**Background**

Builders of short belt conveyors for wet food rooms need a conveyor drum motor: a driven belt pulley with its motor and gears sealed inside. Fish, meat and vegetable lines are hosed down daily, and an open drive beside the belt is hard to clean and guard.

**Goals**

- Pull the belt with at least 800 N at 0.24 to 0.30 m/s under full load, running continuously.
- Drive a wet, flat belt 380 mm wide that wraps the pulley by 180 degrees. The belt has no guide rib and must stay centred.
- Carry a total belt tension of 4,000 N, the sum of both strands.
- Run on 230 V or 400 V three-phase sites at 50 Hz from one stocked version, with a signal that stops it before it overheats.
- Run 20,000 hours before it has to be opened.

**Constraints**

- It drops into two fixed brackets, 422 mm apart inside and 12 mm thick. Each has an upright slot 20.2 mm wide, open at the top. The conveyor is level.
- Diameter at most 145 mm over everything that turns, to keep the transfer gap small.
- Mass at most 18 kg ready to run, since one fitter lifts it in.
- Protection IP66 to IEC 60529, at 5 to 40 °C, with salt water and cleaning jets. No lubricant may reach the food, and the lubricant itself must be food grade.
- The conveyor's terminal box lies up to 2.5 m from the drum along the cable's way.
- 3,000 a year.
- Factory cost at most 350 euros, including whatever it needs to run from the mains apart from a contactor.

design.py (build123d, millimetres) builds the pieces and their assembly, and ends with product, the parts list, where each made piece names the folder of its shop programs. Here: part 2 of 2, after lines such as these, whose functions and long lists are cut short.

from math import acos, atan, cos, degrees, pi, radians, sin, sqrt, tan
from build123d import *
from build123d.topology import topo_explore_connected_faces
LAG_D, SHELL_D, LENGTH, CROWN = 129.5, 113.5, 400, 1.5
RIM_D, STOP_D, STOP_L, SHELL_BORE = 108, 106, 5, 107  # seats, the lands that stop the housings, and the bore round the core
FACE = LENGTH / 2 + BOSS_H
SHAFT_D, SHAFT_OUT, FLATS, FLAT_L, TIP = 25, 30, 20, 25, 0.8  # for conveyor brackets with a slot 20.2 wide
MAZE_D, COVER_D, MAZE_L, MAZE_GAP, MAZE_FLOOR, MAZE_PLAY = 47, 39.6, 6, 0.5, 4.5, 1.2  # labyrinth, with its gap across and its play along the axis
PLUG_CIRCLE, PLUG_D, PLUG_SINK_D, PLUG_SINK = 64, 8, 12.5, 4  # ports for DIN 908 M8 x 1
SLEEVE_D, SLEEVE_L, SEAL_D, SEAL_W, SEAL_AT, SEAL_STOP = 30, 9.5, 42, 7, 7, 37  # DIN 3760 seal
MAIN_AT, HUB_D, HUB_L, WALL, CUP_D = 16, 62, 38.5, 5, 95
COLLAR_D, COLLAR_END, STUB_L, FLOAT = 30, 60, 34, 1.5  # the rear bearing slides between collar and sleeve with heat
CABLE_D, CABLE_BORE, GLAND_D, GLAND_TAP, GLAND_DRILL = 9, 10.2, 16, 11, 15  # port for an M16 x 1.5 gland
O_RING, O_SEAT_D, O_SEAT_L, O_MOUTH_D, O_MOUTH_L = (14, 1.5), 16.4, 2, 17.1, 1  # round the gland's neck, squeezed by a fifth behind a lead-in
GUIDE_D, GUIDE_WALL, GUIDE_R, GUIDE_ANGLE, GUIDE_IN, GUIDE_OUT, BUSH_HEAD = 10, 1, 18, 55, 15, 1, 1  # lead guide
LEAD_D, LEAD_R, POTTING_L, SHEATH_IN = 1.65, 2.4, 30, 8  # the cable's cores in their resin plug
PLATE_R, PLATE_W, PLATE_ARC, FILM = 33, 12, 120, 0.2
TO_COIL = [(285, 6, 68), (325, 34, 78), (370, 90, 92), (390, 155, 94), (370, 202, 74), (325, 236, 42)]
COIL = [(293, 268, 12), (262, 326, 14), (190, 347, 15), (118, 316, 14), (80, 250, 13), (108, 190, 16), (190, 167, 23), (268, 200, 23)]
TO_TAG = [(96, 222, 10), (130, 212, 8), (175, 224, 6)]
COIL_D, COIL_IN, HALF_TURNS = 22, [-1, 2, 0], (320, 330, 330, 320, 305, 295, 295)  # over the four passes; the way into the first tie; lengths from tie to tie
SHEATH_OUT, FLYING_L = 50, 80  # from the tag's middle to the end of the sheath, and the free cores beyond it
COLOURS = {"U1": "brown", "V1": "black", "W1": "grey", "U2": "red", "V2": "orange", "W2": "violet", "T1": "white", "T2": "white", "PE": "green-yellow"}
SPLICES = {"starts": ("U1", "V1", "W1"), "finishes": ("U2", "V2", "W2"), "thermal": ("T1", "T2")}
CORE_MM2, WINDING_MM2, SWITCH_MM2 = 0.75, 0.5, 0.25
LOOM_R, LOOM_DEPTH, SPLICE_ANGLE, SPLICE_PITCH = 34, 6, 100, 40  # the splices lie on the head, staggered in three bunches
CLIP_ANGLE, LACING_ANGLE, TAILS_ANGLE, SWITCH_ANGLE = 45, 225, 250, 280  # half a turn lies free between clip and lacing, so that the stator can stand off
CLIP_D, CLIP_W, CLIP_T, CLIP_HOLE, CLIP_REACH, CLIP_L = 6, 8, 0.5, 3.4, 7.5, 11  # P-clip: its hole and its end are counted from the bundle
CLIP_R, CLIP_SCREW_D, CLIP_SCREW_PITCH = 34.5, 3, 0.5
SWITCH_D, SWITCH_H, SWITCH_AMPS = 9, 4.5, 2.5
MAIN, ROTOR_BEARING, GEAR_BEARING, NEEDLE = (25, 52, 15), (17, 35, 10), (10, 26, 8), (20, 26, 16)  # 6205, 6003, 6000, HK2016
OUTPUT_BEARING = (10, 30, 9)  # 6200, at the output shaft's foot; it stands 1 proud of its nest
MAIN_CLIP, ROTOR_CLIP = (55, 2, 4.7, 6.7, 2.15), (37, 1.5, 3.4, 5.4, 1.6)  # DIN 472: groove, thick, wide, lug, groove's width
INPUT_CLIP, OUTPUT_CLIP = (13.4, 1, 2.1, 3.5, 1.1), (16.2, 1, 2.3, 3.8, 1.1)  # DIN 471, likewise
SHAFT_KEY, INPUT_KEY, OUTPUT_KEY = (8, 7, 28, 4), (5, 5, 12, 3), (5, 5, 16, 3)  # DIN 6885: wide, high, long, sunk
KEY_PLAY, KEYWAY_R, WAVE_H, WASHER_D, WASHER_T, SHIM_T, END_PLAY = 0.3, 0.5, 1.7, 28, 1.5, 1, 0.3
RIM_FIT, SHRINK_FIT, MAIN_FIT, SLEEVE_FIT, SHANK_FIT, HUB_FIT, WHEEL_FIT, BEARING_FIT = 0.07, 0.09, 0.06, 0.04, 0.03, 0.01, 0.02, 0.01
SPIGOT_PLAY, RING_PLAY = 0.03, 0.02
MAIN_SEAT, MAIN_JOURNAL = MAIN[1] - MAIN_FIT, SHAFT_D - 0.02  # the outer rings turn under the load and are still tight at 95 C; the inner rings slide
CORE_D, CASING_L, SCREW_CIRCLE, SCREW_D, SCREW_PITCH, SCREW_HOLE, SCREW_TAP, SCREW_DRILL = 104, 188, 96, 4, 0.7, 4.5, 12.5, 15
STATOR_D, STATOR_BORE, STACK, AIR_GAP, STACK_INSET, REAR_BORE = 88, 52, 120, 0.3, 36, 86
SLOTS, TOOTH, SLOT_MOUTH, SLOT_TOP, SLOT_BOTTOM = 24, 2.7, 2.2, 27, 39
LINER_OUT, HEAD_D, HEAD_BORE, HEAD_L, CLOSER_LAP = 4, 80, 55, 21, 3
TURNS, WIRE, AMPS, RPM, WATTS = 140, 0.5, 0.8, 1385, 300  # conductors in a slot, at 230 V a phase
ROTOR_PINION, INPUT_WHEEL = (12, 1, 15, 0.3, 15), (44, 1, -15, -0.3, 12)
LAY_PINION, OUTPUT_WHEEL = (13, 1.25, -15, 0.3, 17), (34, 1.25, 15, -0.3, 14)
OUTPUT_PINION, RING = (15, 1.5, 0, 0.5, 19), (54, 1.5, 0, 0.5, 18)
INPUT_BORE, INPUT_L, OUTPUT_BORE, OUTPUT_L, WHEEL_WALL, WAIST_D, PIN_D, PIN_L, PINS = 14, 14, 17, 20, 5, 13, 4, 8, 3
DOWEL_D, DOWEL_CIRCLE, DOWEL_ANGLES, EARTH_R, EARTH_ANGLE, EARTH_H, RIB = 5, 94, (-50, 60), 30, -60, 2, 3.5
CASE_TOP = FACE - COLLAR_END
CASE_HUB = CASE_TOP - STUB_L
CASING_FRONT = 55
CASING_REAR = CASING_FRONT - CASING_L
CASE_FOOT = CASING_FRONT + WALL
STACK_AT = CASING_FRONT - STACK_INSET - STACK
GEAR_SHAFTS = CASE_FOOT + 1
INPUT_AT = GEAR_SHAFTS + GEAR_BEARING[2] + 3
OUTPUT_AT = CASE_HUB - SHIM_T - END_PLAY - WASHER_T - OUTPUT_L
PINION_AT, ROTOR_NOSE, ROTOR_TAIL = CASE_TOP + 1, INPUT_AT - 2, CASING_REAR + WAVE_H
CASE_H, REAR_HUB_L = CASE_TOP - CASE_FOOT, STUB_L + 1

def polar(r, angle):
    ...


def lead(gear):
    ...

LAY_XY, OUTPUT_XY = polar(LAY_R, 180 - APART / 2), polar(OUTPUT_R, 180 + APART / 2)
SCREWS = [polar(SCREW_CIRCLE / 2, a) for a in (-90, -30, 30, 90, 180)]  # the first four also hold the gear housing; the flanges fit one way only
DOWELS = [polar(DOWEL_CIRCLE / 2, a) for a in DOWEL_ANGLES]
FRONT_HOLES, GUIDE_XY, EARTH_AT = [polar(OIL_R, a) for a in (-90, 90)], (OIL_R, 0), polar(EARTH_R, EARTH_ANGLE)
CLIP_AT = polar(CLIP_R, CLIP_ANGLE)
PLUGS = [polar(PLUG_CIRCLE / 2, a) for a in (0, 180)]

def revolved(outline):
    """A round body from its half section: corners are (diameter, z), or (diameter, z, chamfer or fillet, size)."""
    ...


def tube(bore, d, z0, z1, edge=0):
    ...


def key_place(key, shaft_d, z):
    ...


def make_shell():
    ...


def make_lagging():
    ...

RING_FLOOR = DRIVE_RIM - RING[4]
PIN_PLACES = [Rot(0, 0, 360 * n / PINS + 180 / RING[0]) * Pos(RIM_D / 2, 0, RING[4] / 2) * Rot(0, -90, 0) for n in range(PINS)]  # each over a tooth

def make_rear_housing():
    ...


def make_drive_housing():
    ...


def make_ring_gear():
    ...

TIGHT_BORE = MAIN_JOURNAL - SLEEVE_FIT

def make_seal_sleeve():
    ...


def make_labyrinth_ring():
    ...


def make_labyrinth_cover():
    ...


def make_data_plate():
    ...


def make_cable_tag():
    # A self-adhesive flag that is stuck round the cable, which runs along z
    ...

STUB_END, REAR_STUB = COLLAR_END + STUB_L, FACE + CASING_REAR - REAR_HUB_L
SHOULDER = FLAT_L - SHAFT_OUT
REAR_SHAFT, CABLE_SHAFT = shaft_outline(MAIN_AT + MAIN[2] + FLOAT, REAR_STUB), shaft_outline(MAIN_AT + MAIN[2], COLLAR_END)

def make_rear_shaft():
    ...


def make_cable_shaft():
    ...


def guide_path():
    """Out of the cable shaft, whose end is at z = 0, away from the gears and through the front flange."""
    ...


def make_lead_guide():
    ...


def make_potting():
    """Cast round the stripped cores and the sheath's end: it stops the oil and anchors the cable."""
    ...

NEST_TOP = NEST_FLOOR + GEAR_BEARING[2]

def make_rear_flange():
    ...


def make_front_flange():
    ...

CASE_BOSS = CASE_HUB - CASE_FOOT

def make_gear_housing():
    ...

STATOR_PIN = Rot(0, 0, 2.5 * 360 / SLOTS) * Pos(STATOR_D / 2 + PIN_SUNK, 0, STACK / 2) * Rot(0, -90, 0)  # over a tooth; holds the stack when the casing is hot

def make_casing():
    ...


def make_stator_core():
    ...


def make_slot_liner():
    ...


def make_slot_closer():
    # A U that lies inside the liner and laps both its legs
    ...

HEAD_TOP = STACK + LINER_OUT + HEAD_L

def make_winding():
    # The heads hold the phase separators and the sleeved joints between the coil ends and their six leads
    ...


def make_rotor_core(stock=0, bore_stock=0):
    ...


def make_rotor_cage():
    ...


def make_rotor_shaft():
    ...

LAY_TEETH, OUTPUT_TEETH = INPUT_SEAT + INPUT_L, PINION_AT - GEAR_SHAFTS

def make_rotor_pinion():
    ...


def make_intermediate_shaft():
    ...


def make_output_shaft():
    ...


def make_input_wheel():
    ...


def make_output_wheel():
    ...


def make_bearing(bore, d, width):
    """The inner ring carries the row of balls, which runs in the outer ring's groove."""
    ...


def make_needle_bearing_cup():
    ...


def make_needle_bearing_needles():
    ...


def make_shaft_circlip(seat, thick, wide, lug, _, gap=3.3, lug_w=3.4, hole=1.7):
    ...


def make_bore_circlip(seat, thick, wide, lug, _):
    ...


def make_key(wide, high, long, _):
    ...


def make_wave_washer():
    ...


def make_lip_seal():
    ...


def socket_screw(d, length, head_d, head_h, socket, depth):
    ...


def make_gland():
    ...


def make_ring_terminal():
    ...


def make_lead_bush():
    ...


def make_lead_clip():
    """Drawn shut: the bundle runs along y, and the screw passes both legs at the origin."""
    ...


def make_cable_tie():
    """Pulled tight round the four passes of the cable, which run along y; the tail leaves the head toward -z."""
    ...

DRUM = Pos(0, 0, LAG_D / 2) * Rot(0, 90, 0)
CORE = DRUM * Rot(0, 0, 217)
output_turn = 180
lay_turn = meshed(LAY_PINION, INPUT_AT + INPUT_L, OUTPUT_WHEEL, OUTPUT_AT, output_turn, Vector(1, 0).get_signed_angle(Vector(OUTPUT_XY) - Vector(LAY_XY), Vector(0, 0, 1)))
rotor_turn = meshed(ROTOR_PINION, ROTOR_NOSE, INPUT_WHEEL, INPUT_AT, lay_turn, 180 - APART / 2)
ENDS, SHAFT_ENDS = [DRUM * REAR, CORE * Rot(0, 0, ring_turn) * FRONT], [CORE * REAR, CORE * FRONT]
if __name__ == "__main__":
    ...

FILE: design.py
    LAY, OUTPUT = CORE * Pos(LAY_XY) * Rot(0, 0, lay_turn), CORE * Pos(OUTPUT_XY) * Rot(0, 0, output_turn)
    ROTOR, FLANGE = CORE * Rot(0, 0, rotor_turn), CORE * Pos(0, 0, CASING_FRONT)
    TAIL, STATOR = CORE * Pos(0, 0, CASING_REAR) * Rot(180, 0, 0), CORE * Pos(0, 0, STACK_AT)
    TAG = Pos(227, 209, CABLE_D / 2 + FILM) * Rot(0, 0, 63) * Rot(90, 0, 0)
    HEAD_R, GUIDE, GLAND = (HEAD_D + HEAD_BORE) / 4, CORE * Pos(0, 0, CASE_HUB), CORE * Pos(0, 0, FACE + SHAFT_OUT)
    SLEEVE_ENDS, SHEATH_END = (MAZE_L + SLEEVE_L, MAIN_AT), CASE_HUB + GUIDE_IN + POTTING_L - SHEATH_IN

    def at(z):
        return Pos(0, 0, z)

    main, rotor_bearing, gear_bearing = make_bearing(*MAIN), make_bearing(*ROTOR_BEARING), make_bearing(*GEAR_BEARING)
    rotor_seats = [CORE * at(CASING_FRONT - ROTOR_BEARING[2]), CORE * at(ROTOR_TAIL)]
    gear_seats = [LAY * at(GEAR_SHAFTS), LAY * at(CASE_HUB)]
    output_bearing = make_bearing(*OUTPUT_BEARING)
    needle_seat = OUTPUT * at(CASE_TOP - NEEDLE[2] - 0.5)
    liner, closer = make_slot_liner(), make_slot_closer()
    key_seats = [end * key_place(SHAFT_KEY, SHAFT_D, stub + STUB_L / 2) for end, stub in zip(SHAFT_ENDS, (REAR_STUB, COLLAR_END))]
    spring_pin = tube(2.4, PIN_D, 0.3, PIN_L + 0.3, 0.3)
    long_screw, short_screw, earth_screw = [socket_screw(SCREW_D, length, 7, 4, 3, 2.2) for length in (20, 16, 8)]
    earth = FLANGE * Pos(EARTH_AT) * Rot(0, 0, EARTH_ANGLE + 90) * Rot(180, 0, 0)
    lead_clip = FLANGE * Pos(CLIP_AT) * Rot(0, 0, CLIP_ANGLE) * Rot(180, 0, 0)
    lacing, tails, switch = [STATOR * Rot(0, 0, a) * Pos(HEAD_R, 0, HEAD_TOP) for a in (LACING_ANGLE, TAILS_ANGLE, SWITCH_ANGLE)]
    coil = Edge.make_spline([Vector(p) for p in COIL], periodic=True)
    coil_ties = [Plane(coil @ t, x_dir=(coil % t).cross(Vector(0, 0, 1))).location * Rot(0, tilt, 0) * Rot(0, 0, flip) for t, tilt, flip in ((0, 90, 0), (0.5, 135, 180))]

    assembly = Compound(children=[
        CORE * at(CASE_FOOT) * make_gear_housing(),  # Gear housing-1
        FLANGE * make_front_flange(),  # Front flange-1
        CORE * at(CASING_REAR) * make_casing(),  # Casing-1
        TAIL * make_rear_flange(),  # Rear flange-1
        SHAFT_ENDS[0] * make_rear_shaft(),  # Rear shaft-1
        SHAFT_ENDS[1] * make_cable_shaft(),  # Cable shaft-1
        *[seat * make_key(*SHAFT_KEY) for seat in key_seats],  # Shaft key
        *[FLANGE * Pos(xy) * revolved([(0, 0), (DOWEL_D, 0, chamfer, 0.5), (DOWEL_D, 10, chamfer, 0.5), (0, 10)]) for xy in DOWELS],  # Dowel
        *[FLANGE * Pos(*xy, 2 * WALL) * long_screw for xy in SCREWS[:-1]],  # Case screw, thread lock
        FLANGE * Pos(*SCREWS[-1], WALL) * short_screw,  # Flange screw, thread lock
        *[TAIL * Pos(*xy, WALL) * short_screw for xy in SCREWS],  # Flange screw, thread lock
        STATOR * make_stator_core(),  # Stator core-1
        *[STATOR * place * liner for place in PolarLocations(0, SLOTS)],  # Slot liner
        *[STATOR * place * closer for place in PolarLocations(0, SLOTS)],  # Slot closer
        STATOR * STATOR_PIN * spring_pin,  # Stator pin-1
        STATOR * make_winding(),  # Winding-1
        switch * revolved([(0, 0), (SWITCH_D, 0), (SWITCH_D, SWITCH_H, fillet, 1), (0, SWITCH_H)]),  # Thermal switch-1
        GUIDE * make_lead_guide(),  # Lead guide-1
        FLANGE * Pos(*GUIDE_XY, -GUIDE_OUT) * make_lead_bush(),  # Lead bush-1
        GUIDE * at(GUIDE_IN) * make_potting(),  # Potting-1
        earth * make_ring_terminal(),  # Earth terminal-1
        earth * at(0.75) * tube(4.3, 9, 0, 0.5),  # Earth washer-1
        earth * at(1.25) * earth_screw,  # Earth screw-1
        lead_clip * make_lead_clip(),  # Lead clip-1
        lead_clip * at(2 * CLIP_T) * socket_screw(CLIP_SCREW_D, 6, 5.5, 3, 2.5, 1.6),  # Clip screw, thread lock-1
        ROTOR * at(STACK_AT) * make_rotor_core(),  # Rotor core-1
        ROTOR * at(STACK_AT) * make_rotor_cage(),  # Rotor cage-1
        ROTOR * at(ROTOR_TAIL) * make_rotor_shaft(),  # Rotor shaft-1
        ROTOR * at(ROTOR_NOSE) * make_rotor_pinion(),  # Rotor pinion-1
        *[seat * rotor_bearing[0] for seat in rotor_seats],  # Rotor bearing inner
        *[seat * rotor_bearing[1] for seat in rotor_seats],  # Rotor bearing outer
        rotor_seats[0] * at(-ROTOR_CLIP[1]) * make_bore_circlip(*ROTOR_CLIP),  # Rotor circlip-1
        CORE * at(CASING_REAR) * make_wave_washer(),  # Wave washer-1
        LAY * at(GEAR_SHAFTS) * make_intermediate_shaft(),  # Intermediate shaft-1
        LAY * at(INPUT_AT) * make_input_wheel(),  # Input wheel-1
        LAY * key_place(INPUT_KEY, INPUT_BORE, INPUT_AT + INPUT_L / 2) * make_key(*INPUT_KEY),  # Input key-1
        OUTPUT * at(GEAR_SHAFTS) * make_output_shaft(),  # Output shaft-1
        OUTPUT * at(OUTPUT_AT) * make_output_wheel(),  # Output wheel-1
        OUTPUT * key_place(OUTPUT_KEY, OUTPUT_BORE, OUTPUT_AT + OUTPUT_L / 2) * make_key(*OUTPUT_KEY),  # Output key-1
        OUTPUT * at(OUTPUT_AT + OUTPUT_L) * tube(NEEDLE[0] + 0.2, WASHER_D, 0, WASHER_T),  # Thrust washer-1
        OUTPUT * at(CASE_HUB) * tube(NEEDLE[0] + 0.2, WASHER_D, -SHIM_T, 0),  # Thrust shim-1
        LAY * at(INPUT_AT - INPUT_CLIP[1]) * make_shaft_circlip(*INPUT_CLIP),  # Input circlip-1
        OUTPUT * at(OUTPUT_AT - OUTPUT_CLIP[1]) * make_shaft_circlip(*OUTPUT_CLIP),  # Output circlip-1
        *[seat * gear_bearing[0] for seat in gear_seats],  # Gear bearing inner
        *[seat * gear_bearing[1] for seat in gear_seats],  # Gear bearing outer
        OUTPUT * at(GEAR_SHAFTS) * output_bearing[0],  # Output bearing inner-1
        OUTPUT * at(GEAR_SHAFTS) * output_bearing[1],  # Output bearing outer-1
        needle_seat * make_needle_bearing_cup(),  # Needle cup-1
        needle_seat * make_needle_bearing_needles(),  # Needles-1
        DRUM * make_shell(),  # Shell-1
        DRUM * make_lagging(),  # Lagging-1
        ENDS[0] * make_rear_housing(),  # Rear housing-1
        ENDS[1] * make_drive_housing(),  # Drive housing-1
        ENDS[1] * at(RING_FLOOR) * make_ring_gear(),  # Ring gear-1
        *[ENDS[1] * at(RING_FLOOR) * place * spring_pin for place in PIN_PLACES],  # Ring pin
        *[end * at(MAIN_AT) * main[0] for end in ENDS],  # Main bearing inner
        *[end * at(MAIN_AT) * main[1] for end in ENDS],  # Main bearing outer
        *[end * at(MAIN_AT + MAIN[2]) * make_bore_circlip(*MAIN_CLIP) for end in ENDS],  # Main circlip
        *[end * at(z) * Rot(180, 0, 0) * make_seal_sleeve() for end, z in zip(SHAFT_ENDS, SLEEVE_ENDS)],  # Seal sleeve
        *[end * at(SEAL_AT) * make_lip_seal() for end in ENDS],  # Lip seal
        *[end * make_labyrinth_ring() for end in ENDS],  # Labyrinth ring
        *[end * at(z - SLEEVE_L - MAZE_L) * make_labyrinth_cover() for end, z in zip(SHAFT_ENDS, SLEEVE_ENDS)],  # Labyrinth cover
        *[ENDS[0] * Pos(*xy, PLUG_SINK - 1) * tube(8.2, 11.5, 0, 1) for xy in PLUGS],  # Sealing ring
        *[ENDS[0] * Pos(*xy, PLUG_SINK - 1) * Rot(180, 0, 0) * socket_screw(PLUG_D, 8, 12, 3, 4, 4) for xy in PLUGS],  # Oil plug
        DRUM * at(FACE) * Rot(0, 0, 45) * make_data_plate(),  # Data plate-1
        GLAND * at(-O_SEAT_L / 2) * Torus(sum(O_RING) / 2, O_RING[1] / 2),  # Gland O-ring-1
        GLAND * make_gland(),  # Cable gland-1
        TAG * make_cable_tag(),  # Cable tag-1
        *[place * make_cable_tie() for place in coil_ties],  # Cable tie
    ])

    def point(place, *xyz):
        return list((place * Pos(*xyz)).position)

    def way(place, *xyz):
        return list((place * Pos(*xyz)).position - place.position)

    def made(material, finish, *names, **more):
        return {name: {"folder": name.lower().replace(" ", "_"), "material": material, "finish": finish, **more} for name in names}

    def bought(what, material, finish, *names, **more):
        return {name: {"bought": what, "material": material, "finish": finish, **more} for name in names}

    def copies(name, count):
        return [f"{name}-{n + 1}" for n in range(count)]

    def thread(d, pitch, z0, z1):
        return [{"male": True, "d": d, "pitch": pitch, "from": [0, 0, z0], "to": [0, 0, z1]}]

    def put(side, travel, *names, **more):
        return {"put": list(names), "from": side if isinstance(side, list) else [side, 0, 0], "travel": travel, **more}

    def bores(z, *places, size="H7"):
        return [{"at": [*xy, z], "size": size, "position": 0.03} for xy in places]

    def seats(size, *rounds):
        """Bands about the drawn size, which holds the fit."""
        return [{"at": [0, d / 2, z], "size": size} for d, z in rounds]

    def bearing(name, n):
        return f"{name} bearing inner-{n}", f"{name} bearing outer-{n}"

    def loom(angle, r=LOOM_R):
        """A place between front flange and winding head; its y runs round the axis."""
        return FLANGE * Rot(0, 0, angle) * Pos(r, 0, -LOOM_DEPTH)

    def coiled(turns):
        """The cable so many turns into its coil: it comes in on top, and moves a quarter round the bundle in each turn."""
        out, up = polar((COIL_D - CABLE_D) / 2, 90 - 90 * turns)
        return list(coil @ (turns % 1) + (coil % (turns % 1)).cross(Vector(0, 0, out)) + Vector(0, 0, up))

    def splice(name, side, **more):
        """A bunch of crimped butt splices, one for each net, each sealed in its own shrink sleeve."""
        place = loom(SPLICE_ANGLE + SPLICE_PITCH * list(SPLICES).index(name))
        return {"by": "splice", "at": point(place), "along": way(place, 0, side, 0), **more}

    def wires(nets, start, end, mm2):
        return [[net, f"{start}.{net}", f"{end}.{net}", f"{mm2} mm2 PTFE 600 V {COLOURS[net]}", amps[net]] for net in nets]

    def sleeved(*via):
        """In a woven glass sleeve, class F."""
        return {"via": list(via), "cover": "white sleeve"}

    amps = {**dict.fromkeys(COLOURS, AMPS), **dict.fromkeys(SPLICES["thermal"], SWITCH_AMPS), "PE": 0}
    stagger = round(radians(SPLICE_PITCH) * LOOM_R)

    # One length of cable, stripped at both ends: its wires are its own cores. The outer end goes to the conveyor's terminal box
    supply_cable = {
        "name": "Supply cable", "after": "Cable gland-1",
        "ends": {
            "supply": {"by": "open", "at": point(TAG, 0, 0, SHEATH_OUT + FLYING_L), "out": way(TAG, 0, 0, -1), "row": way(TAG, 1, 0, 0), "pitch": 4},
            "outer strip": {"by": "strip", "at": point(TAG, 0, 0, SHEATH_OUT), "along": way(TAG, 0, 0, -1)},
            "inner strip": {"on": "Potting-1", "by": "strip", "at": point(CORE, 0, 0, SHEATH_END), "along": [-1, 0, 0]},
            "earth": {"on": "Earth screw-1", "drawn": "Earth terminal-1", "by": "ring M4", "at": point(earth, 17, 0, 2.15), "out": way(earth, 1, 0, 0),
                      "fitted_in_place": True, "after": "Earth screw-1"},
            **{name: splice(name, -1, fitted_in_place=True, after="@rotor") for name in SPLICES},
        },
        "holds": {
            "gland": {"by": "Cable gland-1", "at": point(GLAND, 0, 0, 14), "along": [-1, 0, 0]},
            "potting": {"by": "Potting-1", "at": point(CORE, 0, 0, SHEATH_END + SHEATH_IN / 2), "along": [-1, 0, 0], "after": "Potting-1"},
            "sleeve": {"at": point(GUIDE, 0, 0, GUIDE_IN), "along": [-1, 0, 0]},
            "bush": {"at": point(FLANGE, *GUIDE_XY, -GUIDE_OUT - BUSH_HEAD), "along": [-1, 0, 0]},
            "clip": {"by": "Lead clip-1", "at": point(lead_clip, -CLIP_REACH, 0, CLIP_D / 2 + CLIP_T), "along": way(lead_clip, 0, -1, 0), "after": "Lead clip-1"},
            # Each of the two ties takes four passes of the cable
            **{f"coil {n}": {"tie": f"Cable tie-{n % 2 + 1}", "at": coiled(n / 2), "along": way(coil_ties[n % 2], 0, 1, 0) if n else COIL_IN,
                             "after": "Cable tie-1"} for n in range(8)},
            "tag": {"by": "Cable tag-1", "at": point(TAG, 0, 0, -20), "along": way(TAG, 0, 0, 1), "after": "Cable tag-1"},
        },
        "runs": [
            ["gland", 97, "potting", SHEATH_IN / 2, "inner strip", POTTING_L - SHEATH_IN, "sleeve"],
            sleeved("sleeve", 85, *[point(GUIDE, *(guide_path() @ (n / 8))) for n in range(1, 8)], "bush", 25, point(loom(15, 28)), "clip", 31, "starts"),
            ["starts", stagger, "finishes", stagger, "thermal"],
            ["bush", 30, point(loom(5, 36)), point(loom(-10, 38)), "earth"],
            ["gland", 395, *map(list, TO_COIL), "coil 0"],
            *[[f"coil {n}", length, *[coiled(n / 2 + k / 16) for k in range(1, 8)], f"coil {n + 1}"] for n, length in enumerate(HALF_TURNS)],
            ["coil 7", 150, *map(list, TO_TAG), "tag", 70, "outer strip", FLYING_L, "supply"],
        ],
        "cables": [{"kind": f"9x{CORE_MM2} PUR cable with PTFE cores, 600 V", "d": CABLE_D, "from": "outer strip", "to": "inner strip",
                    "cores": [[net, net, net, colour, amps[net]] for net, colour in COLOURS.items()]}],
        "wires": [*wires(COLOURS, "supply", "outer strip", CORE_MM2),
                  *[wire for end, nets in {**SPLICES, "earth": ["PE"]}.items() for wire in wires(nets, "inner strip", end, CORE_MM2)]],
    }

    # The winder laces these to the head with glass tape, before the varnish
    stator_leads = {
        "name": "Stator leads", "after": "Thermal switch-1",
        "ends": {
            "winding": {"on": "Winding-1", "by": "lead", "at": point(tails), "out": way(tails, 0, -2, 1), "row": way(tails, 1, 0, 0), "pitch": 1.4},
            "switch": {"on": "Thermal switch-1", "by": "lead", "at": point(switch, 0, -SWITCH_D / 2, SWITCH_H / 2), "out": way(switch, 0, -1, 0),
                       "row": way(switch, 1, 0, 0), "pitch": 3},
            **{name: splice(name, 1, mates=f"Supply cable.{name}", after="@rotor") for name in SPLICES},
        },
        "holds": {"lacing": {"by": "tape", "on": "Winding-1", "at": point(lacing, 0, 0, 2.5), "along": way(lacing, 0, 1, 0)}},
        "runs": [["winding", 15, "lacing"], ["switch", 30, point(tails, 0, 0, 4), "lacing"], sleeved("lacing", 28, "thermal"),
                 ["thermal", stagger, "finishes", stagger, "starts"]],
        "wires": [*wires(SPLICES["starts"], "winding", "starts", WINDING_MM2), *wires(SPLICES["finishes"], "winding", "finishes", WINDING_MM2),
                  *wires(SPLICES["thermal"], "switch", "thermal", SWITCH_MM2)],
    }

    CASE_SCREW, FLANGE_SCREW, CLIP_SCREW = "Case screw, thread lock", "Flange screw, thread lock", "Clip screw, thread lock"
    liners, closers, plugs, flange_screws = copies("Slot liner", SLOTS), copies("Slot closer", SLOTS), copies("Oil plug", 2), copies(FLANGE_SCREW, 6)
    flats = [{"at": [0, side * FLATS / 2, SHOULDER - 10], "place": 0.05} for side in (1, -1)]
    ratio = INPUT_WHEEL[0] / ROTOR_PINION[0] * OUTPUT_WHEEL[0] / LAY_PINION[0] * RING[0] / OUTPUT_PINION[0]

    product = {
        "name": "Conveyor drum motor",
        "yearly": 3000,
        "part_of": "belt conveyor",
        "stands": False,
        "mounted": ["Rear shaft-1", "Cable shaft-1"],
        "pieces": {
            **made("rubber NBR", "#f1e4d3 rubber", "Lagging"),  # a food grade, 70 Shore A
            **made("stainless steel 304", "stainless steel", "Shell"),
            **made("stainless steel 303", "stainless steel", "Rear shaft", "Cable shaft", "Labyrinth ring", "Labyrinth cover"),
            **made("stainless steel 420", "stainless steel", "Seal sleeve"),
            **made("aluminium A380", "aluminium", "Front flange", "Rear flange"),
            **made("aluminium A356", "aluminium", "Rear housing", "Drive housing"),  # AlSi7Mg: sound in thick hubs, and free of copper against salt water
            **made("aluminium A356-T6", "aluminium", "Gear housing"),  # hardened for the key's pressure when the belt jams
            **made("aluminium Al99.7", "aluminium", "Rotor cage"),  # pure, to conduct well
            **made("mild steel S235", "bright steel", "Lead guide"),
            **made("cast epoxy", "black plastic", "Potting"),
            **made("aluminium 6061-T6", "aluminium", "Casing"),
            **made("electrical steel M400-50A", "grey steel", "Stator core", "Rotor core"),
            **made("copper winding", "copper", "Winding"),
            **made("steel C45", "bright steel", "Rotor shaft"),
            **made("case-hardening steel 16MnCr5", "bright steel", "Rotor pinion", "Input wheel", "Intermediate shaft", "Output wheel", "Output shaft"),
            **made("nitriding steel 31CrMoV9", "grey steel", "Ring gear"),
            **made("polyester film", "white plastic", "Slot liner", "Slot closer"),  # a class F polyester laminate
            **made("polyester film", "#e3bf2c plastic", "Data plate", "Cable tag"),
            # The ball bearings are open and run in the oil
            **{name: {"bought": "BEARING 6205", "clearance": "C4"} for name in ("Main bearing inner", "Main bearing outer")},  # the tight seats take 0.02 of it
            **{name: {"bought": what} for what, names in {
                "BEARING 6003": ("Rotor bearing inner", "Rotor bearing outer"), "BEARING 6000": ("Gear bearing inner", "Gear bearing outer"),
                "BEARING 6200": ("Output bearing inner", "Output bearing outer"),
                "ISO4762 M4x20": (CASE_SCREW,), "ISO4762 M4x16": (FLANGE_SCREW,), "ISO4762 M3x6": (CLIP_SCREW,),
                "ISO4762 M4x8": ("Earth screw",), "DIN137 M4": ("Earth washer",), "ISO2338 5x10": ("Dowel",), "ORING 14x1.5": ("Gland O-ring",)}.items() for name in names},
            **bought("drawn cup needle bearing HK2016, 20 x 26 x 16", "bearing steel 100Cr6", "bright steel", "Needle cup", "Needles", grams=10),
            **bought("thrust washer 20 x 28 x 1.5, sintered bronze", "sintered bronze", "bronze", "Thrust washer"),
            **bought("shim ring 20 x 28 x 1, hardened steel, DIN 988", "spring steel", "bright steel", "Thrust shim"),
            **bought("parallel key DIN6885 A 8 x 7 x 28, steel C45", "steel C45", "bright steel", "Shaft key"),
            **bought("parallel key DIN6885 A 5 x 5 x 12, steel C45", "steel C45", "bright steel", "Input key"),
            **bought("parallel key DIN6885 A 5 x 5 x 16, steel C45", "steel C45", "bright steel", "Output key"),
            **bought("bore circlip DIN 472 52 x 2, groove 55 x 2.15", "spring steel", "blackened spring steel", "Main circlip"),
            **bought("bore circlip DIN 472 35 x 1.5, groove 37 x 1.6", "spring steel", "blackened spring steel", "Rotor circlip"),
            **bought("shaft circlip DIN 471 14 x 1, groove 13.4 x 1.1", "spring steel", "blackened spring steel", "Input circlip"),
            **bought("shaft circlip DIN 471 17 x 1, groove 16.2 x 1.1", "spring steel", "blackened spring steel", "Output circlip"),
            **bought("wave spring washer for bearing 6202, 34.6 x 29 x 0.4, 60 N", "spring steel", "bright steel", "Wave washer", flexible=True),
            **bought("spring pin ISO 8752 4 x 8, heavy duty", "spring steel", "blackened spring steel", "Ring pin", "Stator pin"),
            **bought("rotary shaft seal 30 x 42 x 7, type AS, FKM", "rubber FKM", "brown rubber", "Lip seal", grams=11),
            **bought("screw plug DIN908 M8x1, stainless, hexagon socket 4", "stainless steel 304", "stainless steel", "Oil plug", threads=thread(PLUG_D, 1, -1.5, -8)),
            **bought("flat sealing ring DIN 7603 8 x 11.5 x 1, aluminium, for M8", "aluminium 1050-H14", "aluminium", "Sealing ring"),
            **bought("brass cable gland M16 x 1.5, cable 4.5 to 10 mm, IP68", "brass", "nickel-plated", "Cable gland", grams=30, threads=thread(GLAND_D, 1.5, -O_SEAT_L, -8)),
            **bought("insulating cable bush for tube 10 x 1, bore 7, nylon", "PA6", "black plastic", "Lead bush"),
            **bought("earth lug, bare crimp ring terminal M4 for 0.5 to 1 mm2", "copper, tinned", "tin", "Earth terminal"),
            **bought("P-clip 6 mm, band 8 wide, stainless, M3", "stainless steel 304", "stainless steel", "Lead clip"),
            **bought("cable tie 2.5 x 200, nylon, 80 N", "pa66", "natural white nylon", "Cable tie", grams=0.54, flexible=True),
            **bought("bimetal thermal cut-out 130 C, opens when hot, 250 V 2.5 A, insulated, with PTFE leads", "steel", "white plastic", "Thermal switch", grams=2),
        },
        "bodies": {
            "core": ["Gear housing-1"],
            "rotor": ["Rotor shaft-1", "Rotor core-1", "Rotor cage-1", "Rotor pinion-1", *copies("Rotor bearing inner", 2)],
            "intermediate": ["Intermediate shaft-1", "Input wheel-1", "Input key-1", "Input circlip-1", *copies("Gear bearing inner", 2)],
            "output": ["Output shaft-1", "Output wheel-1", "Output key-1", "Output circlip-1", "Thrust washer-1", "Output bearing inner-1", "Needles-1"],
            "drum": ["Shell-1", "Lagging-1", "Rear housing-1", "Drive housing-1", "Ring gear-1", "Data plate-1", *copies("Ring pin", PINS),
                     *[copy for name in ("Main bearing outer", "Main circlip", "Lip seal", "Labyrinth ring", "Sealing ring", "Oil plug") for copy in copies(name, 2)]],
        },
        "joins": [
            # Anaerobic adhesive seals and secures the fits of the housings' rims, the main bearings, both shaft stubs, sleeves and covers
            *[[inner, outer, "press"] for outer, inners in {
                "Shell-1": ["Rear housing-1", "Drive housing-1"],
                "Rear housing-1": ["Main bearing outer-1", "Lip seal-1", "Labyrinth ring-1"],
                "Drive housing-1": ["Main bearing outer-2", "Lip seal-2", "Labyrinth ring-2", *copies("Ring pin", PINS)],
                "Ring gear-1": copies("Ring pin", PINS),
                "Rear shaft-1": ["Rear flange-1", "Seal sleeve-1", "Labyrinth cover-1"],
                "Cable shaft-1": ["Gear housing-1", "Seal sleeve-2", "Labyrinth cover-2"],
                "Gear housing-1": ["Needle cup-1", *copies("Dowel", 2)],
                "Lead guide-1": ["Lead bush-1"],
                "Casing-1": ["Stator core-1", "Stator pin-1"],  # the casing is shrunk on hot
                "Rotor shaft-1": ["Rotor core-1", "Rotor pinion-1", *copies("Rotor bearing inner", 2)],
                "Intermediate shaft-1": ["Input wheel-1", *copies("Gear bearing inner", 2)],
                "Output shaft-1": ["Output wheel-1", "Output bearing inner-1"]}.items() for inner in inners],
            ["Lagging-1", "Shell-1", "overmould"], ["Rotor cage-1", "Rotor core-1", "overmould"],
            *[[copy, "Winding-1", "glue"] for copy in (*liners, "Thermal switch-1")],  # laced and varnished
            *[[copy, "Stator core-1", "glue"] for copy in liners], *[[*pair, "glue"] for pair in zip(closers, liners)],  # varnished
            ["Ring gear-1", "Drive housing-1", "glue"], ["Thrust shim-1", "Gear housing-1", "glue"], ["Data plate-1", "Drive housing-1", "glue"],
            ["Potting-1", "Cable shaft-1", "glue"], ["Lead guide-1", "Cable shaft-1", "glue"],
            # Circlips are sprung into their grooves with pliers
            ["Main circlip-1", "Rear housing-1", "snap"], ["Main circlip-2", "Drive housing-1", "snap"], ["Rotor circlip-1", "Front flange-1", "snap"],
            ["Input circlip-1", "Intermediate shaft-1", "snap"], ["Output circlip-1", "Output shaft-1", "snap"],
        ],
        "joints": [{"name": name, "type": "hinge", "on": "core", "moves": name, "at": point(place, 0, 0, z), "axis": [1, 0, 0]}
                   for name, place, z in (("rotor", CORE, 0), ("intermediate", LAY, INPUT_AT), ("output", OUTPUT, OUTPUT_AT), ("drum", CORE, 0))],
        "couples": [
            {"follows": "intermediate", "drive": "rotor", "ratio": -ROTOR_PINION[0] / INPUT_WHEEL[0], "between": ["Input wheel-1", "Rotor pinion-1"]},
            {"follows": "output", "drive": "intermediate", "ratio": -LAY_PINION[0] / OUTPUT_WHEEL[0], "between": ["Output wheel-1", "Intermediate shaft-1"]},
            {"follows": "drum", "drive": "output", "ratio": OUTPUT_PINION[0] / RING[0], "between": ["Ring gear-1", "Output shaft-1"]},
        ],
        "harnesses": [supply_cable, stator_leads],
        "fills": [{"in": "Shell-1", "of": "mineral oil", "litres": 0.6}],  # food-grade gear oil, ISO VG 68
        "order": [
            {"group": "cable shaft", "steps": [
                {"put": ["Cable shaft-1"]}, put(way(CORE, 1, 0, 0), 15, "Shaft key-2"), put(1, 10, "Gland O-ring-1"), put(1, 15, "Cable gland-1"),
                {"put": ["Potting-1"], "in_place": "poured"}]},
            {"group": "rear shaft", "steps": [{"put": ["Rear shaft-1"]}, put(way(CORE, 1, 0, 0), 15, "Shaft key-1")]},
            {"group": "intermediate", "steps": [
                {"put": ["Intermediate shaft-1"]}, put(way(LAY, 1, 0, 0), 15, "Input key-1"), put(-1, 35, "Input wheel-1"), put(-1, 20, "Input circlip-1"),
                put(-1, 15, *bearing("Gear", 1))]},
            {"group": "rotor", "steps": [
                {"put": ["Rotor core-1"]}, put(1, 140, "Rotor cage-1"), put(1, 165, "Rotor shaft-1"), put(1, 30, "Rotor pinion-1"),
                # Both bearings are pressed on by their inner rings; the circlip hangs behind the front one until that has slid into its nest
                put(1, 50, "Rotor circlip-1"), put(1, 45, *bearing("Rotor", 1)), put(-1, 15, *bearing("Rotor", 2))]},
            {"group": "stator", "steps": [
                # The coils are wound beforehand and drawn into the slots together with their closers
                {"put": ["Stator core-1"]}, put(1, 135, *liners), put(1, 135, *closers), {"put": ["Winding-1"], "in_place": "wound"},
                # The casing is shrunk on up to its ledge; the stack is then drilled through the casing's pin hole
                put(1, 10, "Thermal switch-1"), put(-1, 190, "Casing-1"), put(way(STATOR * STATOR_PIN, 0, 0, -1), 20, "Stator pin-1")]},
            {"group": "rear flange", "steps": [{"put": ["Rear flange-1"]}, put(-1, 45, "@rear shaft"), put(1, 25, "Wave washer-1")]},
            {"group": "drive end", "steps": [
                # The ring gear slides in, and is turned in its seat until the pin holes meet
                {"put": ["Drive housing-1"]}, put(-1, 50, *bearing("Main", 2)), put(-1, 35, "Main circlip-2"), put(-1, 25, "Ring gear-1"),
                *[put(way(ENDS[1] * place, 0, 0, -1), 15, f"Ring pin-{n + 1}") for n, place in enumerate(PIN_PLACES)]]},
            {"group": "rear end", "steps": [{"put": ["Rear housing-1"]}, put(1, 30, *bearing("Main", 1)), put(1, 15, "Main circlip-1")]},
            {"group": "shell", "steps": [{"put": ["Shell-1"]}, {"put": ["Lagging-1"], "in_place": "wound"}]},  # wrapped raw, then cured
            {"put": ["Gear housing-1"]}, put(-1, 20, *copies("Dowel", 2)), put(1, 45, "@cable shaft"), put(1, 25, "Needle cup-1", "Needles-1"),
            put(-1, 70, *bearing("Gear", 2)), put(1, 200, "Output shaft-1"), put(-1, 65, "Thrust shim-1"), put(-1, 65, "Thrust washer-1"),
            put(way(OUTPUT, 1, 0, 0), 30, "Output key-1"), put(-1, 60, "Output wheel-1"), put(-1, 40, "Output circlip-1"),
            # A drift through the housing's roof backs the inner ring that the intermediate shaft is pressed into
            put(-1, 70, "@intermediate", lead=lead(LAY_PINION), at=point(LAY, 0, 0, INPUT_AT)),
            put(-1, 20, *bearing("Output", 1)),

            # Guide, flange and bush are threaded over the sleeved cores; the earth lug is crimped on after them
            put(-1, 75, "Lead guide-1"), put(-1, 25, "Front flange-1"), put(-1, 20, "Lead bush-1"),
            put(-1, 20, "Earth terminal-1"), put(-1, 20, "Earth washer-1"), put(-1, 25, "Earth screw-1"), put(-1, 20, "Lead clip-1"), put(-1, 25, f"{CLIP_SCREW}-1"),
            # The stator stops 45 short of its spigot while its leads are spliced to the cores
            put(-1, 55, "@rotor", lead=lead(ROTOR_PINION), at=point(CORE, 0, 0, 0)), put(-1, 200, "@stator"),
            put(1, 210, *copies(CASE_SCREW, 4), *flange_screws[:1]), put(-1, 25, "@rear flange"), put(-1, 120, *flange_screws[1:]),
            put(1, 120, "@drive end"), put(-1, 445, "@shell"), put(-1, 80, "@rear end"),
            # Seal and ring land on shoulders, each cover on its sleeve; the drive end's sleeve lands on its bearing, the rear one is set by a tool that stops on the housing
            *[put(side, 75, f"{name}-{n}") for n, side in ((1, -1), (2, 1)) for name in ("Lip seal", "Seal sleeve", "Labyrinth ring", "Labyrinth cover")],
            put(-1, 40, *copies("Sealing ring", 2)), put(-1, 50, *plugs), put(1, 60, "Data plate-1"), put([0, 0, 1], 140, "Cable tag-1"),
            {"put": copies("Cable tie", 2), "in_place": "tied"},
        ],
        "show": [{"move": {"rotor": 360 * ratio}, "seconds": 6, "steady": True}],
        "spec": {
            "volts": 400, "watts": WATTS, "ip": 66, "rpm": RPM, "use": "wet", "celsius": [5, 40], "size": [None, None, LAG_D], "grams": 16000,
            "work": [{"drive": "rotor", "by": "motor", "out": "drum", "travel": 360 / ratio, "newtons": 60000, "rated": round(WATTS * 30000 / (pi * RPM))}],  # N mm, for one turn of the rotor
            "loads": [{"on": "Lagging-1", "newtons": 4550, "way": [0, 1, 0]}, {"joint": "drum", "newton_metres": 60}],
            "mates": [["Rear shaft-1", "shaft end 25, flats 20"], ["Cable shaft-1", "shaft end 25, flats 20"], ["Cable shaft-1", "M16x1.5"]],
        },
        "tolerances": {
            "Front flange": {"datums": [[CORE_D / 2 - 1, 0, WALL], [(STATOR_D - SPIGOT_PLAY) / 2, 0, -2]],
                             "features": [*bores(2, *DOWELS), *bores(NEST_TOP - 2, LAY_XY, OUTPUT_XY), *bores(-2, (0, 0)), *seats("js6", (STATOR_D - SPIGOT_PLAY, -2))]},
            "Gear housing": {"datums": [[CORE_D / 2 - 1, 0, 0], [0, 0, CASE_H - 2]],
                             "features": [*bores(2, *DOWELS), *bores(CASE_BOSS + 2, LAY_XY), *bores(CASE_H - 2, (0, 0), OUTPUT_XY, size="JS6")]},
            "Rear flange": {"datums": [[CORE_D / 2 - 1, 0, 0], [(REAR_BORE - SPIGOT_PLAY) / 2, 0, -2]],
                            "features": [*bores(-2, (0, 0)), *bores(REAR_HUB_L / 2, (0, 0), size="JS6"), *seats("js6", (REAR_BORE - SPIGOT_PLAY, -2))]},
            "Casing": {"features": seats("JS7", (STATOR_D, CASING_L / 2), (REAR_BORE, 2))},
            "Shell": {"features": seats("JS7", (RIM_D, LENGTH / 2 - 10), (RIM_D, 10 - LENGTH / 2))},
            **{name: {"features": seats("JS7", (RIM_D + RIM_FIT, 15), (SEAL_D, SEAL_AT + 3), (MAZE_D, 3)) + seats("JS6", (MAIN_SEAT, MAIN_AT + 5))}
               for name in ("Rear housing", "Drive housing")},
            **{name: {"features": seats("js6", (MAIN_JOURNAL, MAIN_AT), (SHAFT_D + HUB_FIT, outline[-1][1] - 2)) + flats}
               for name, outline in (("Rear shaft", REAR_SHAFT), ("Cable shaft", CABLE_SHAFT))},
            "Output shaft": {"features": seats("h5", (NEEDLE[0], OUTPUT_TEETH - 10))},
            "Labyrinth cover": {"features": seats("JS7", (TIGHT_BORE, 3))},
        },
    }
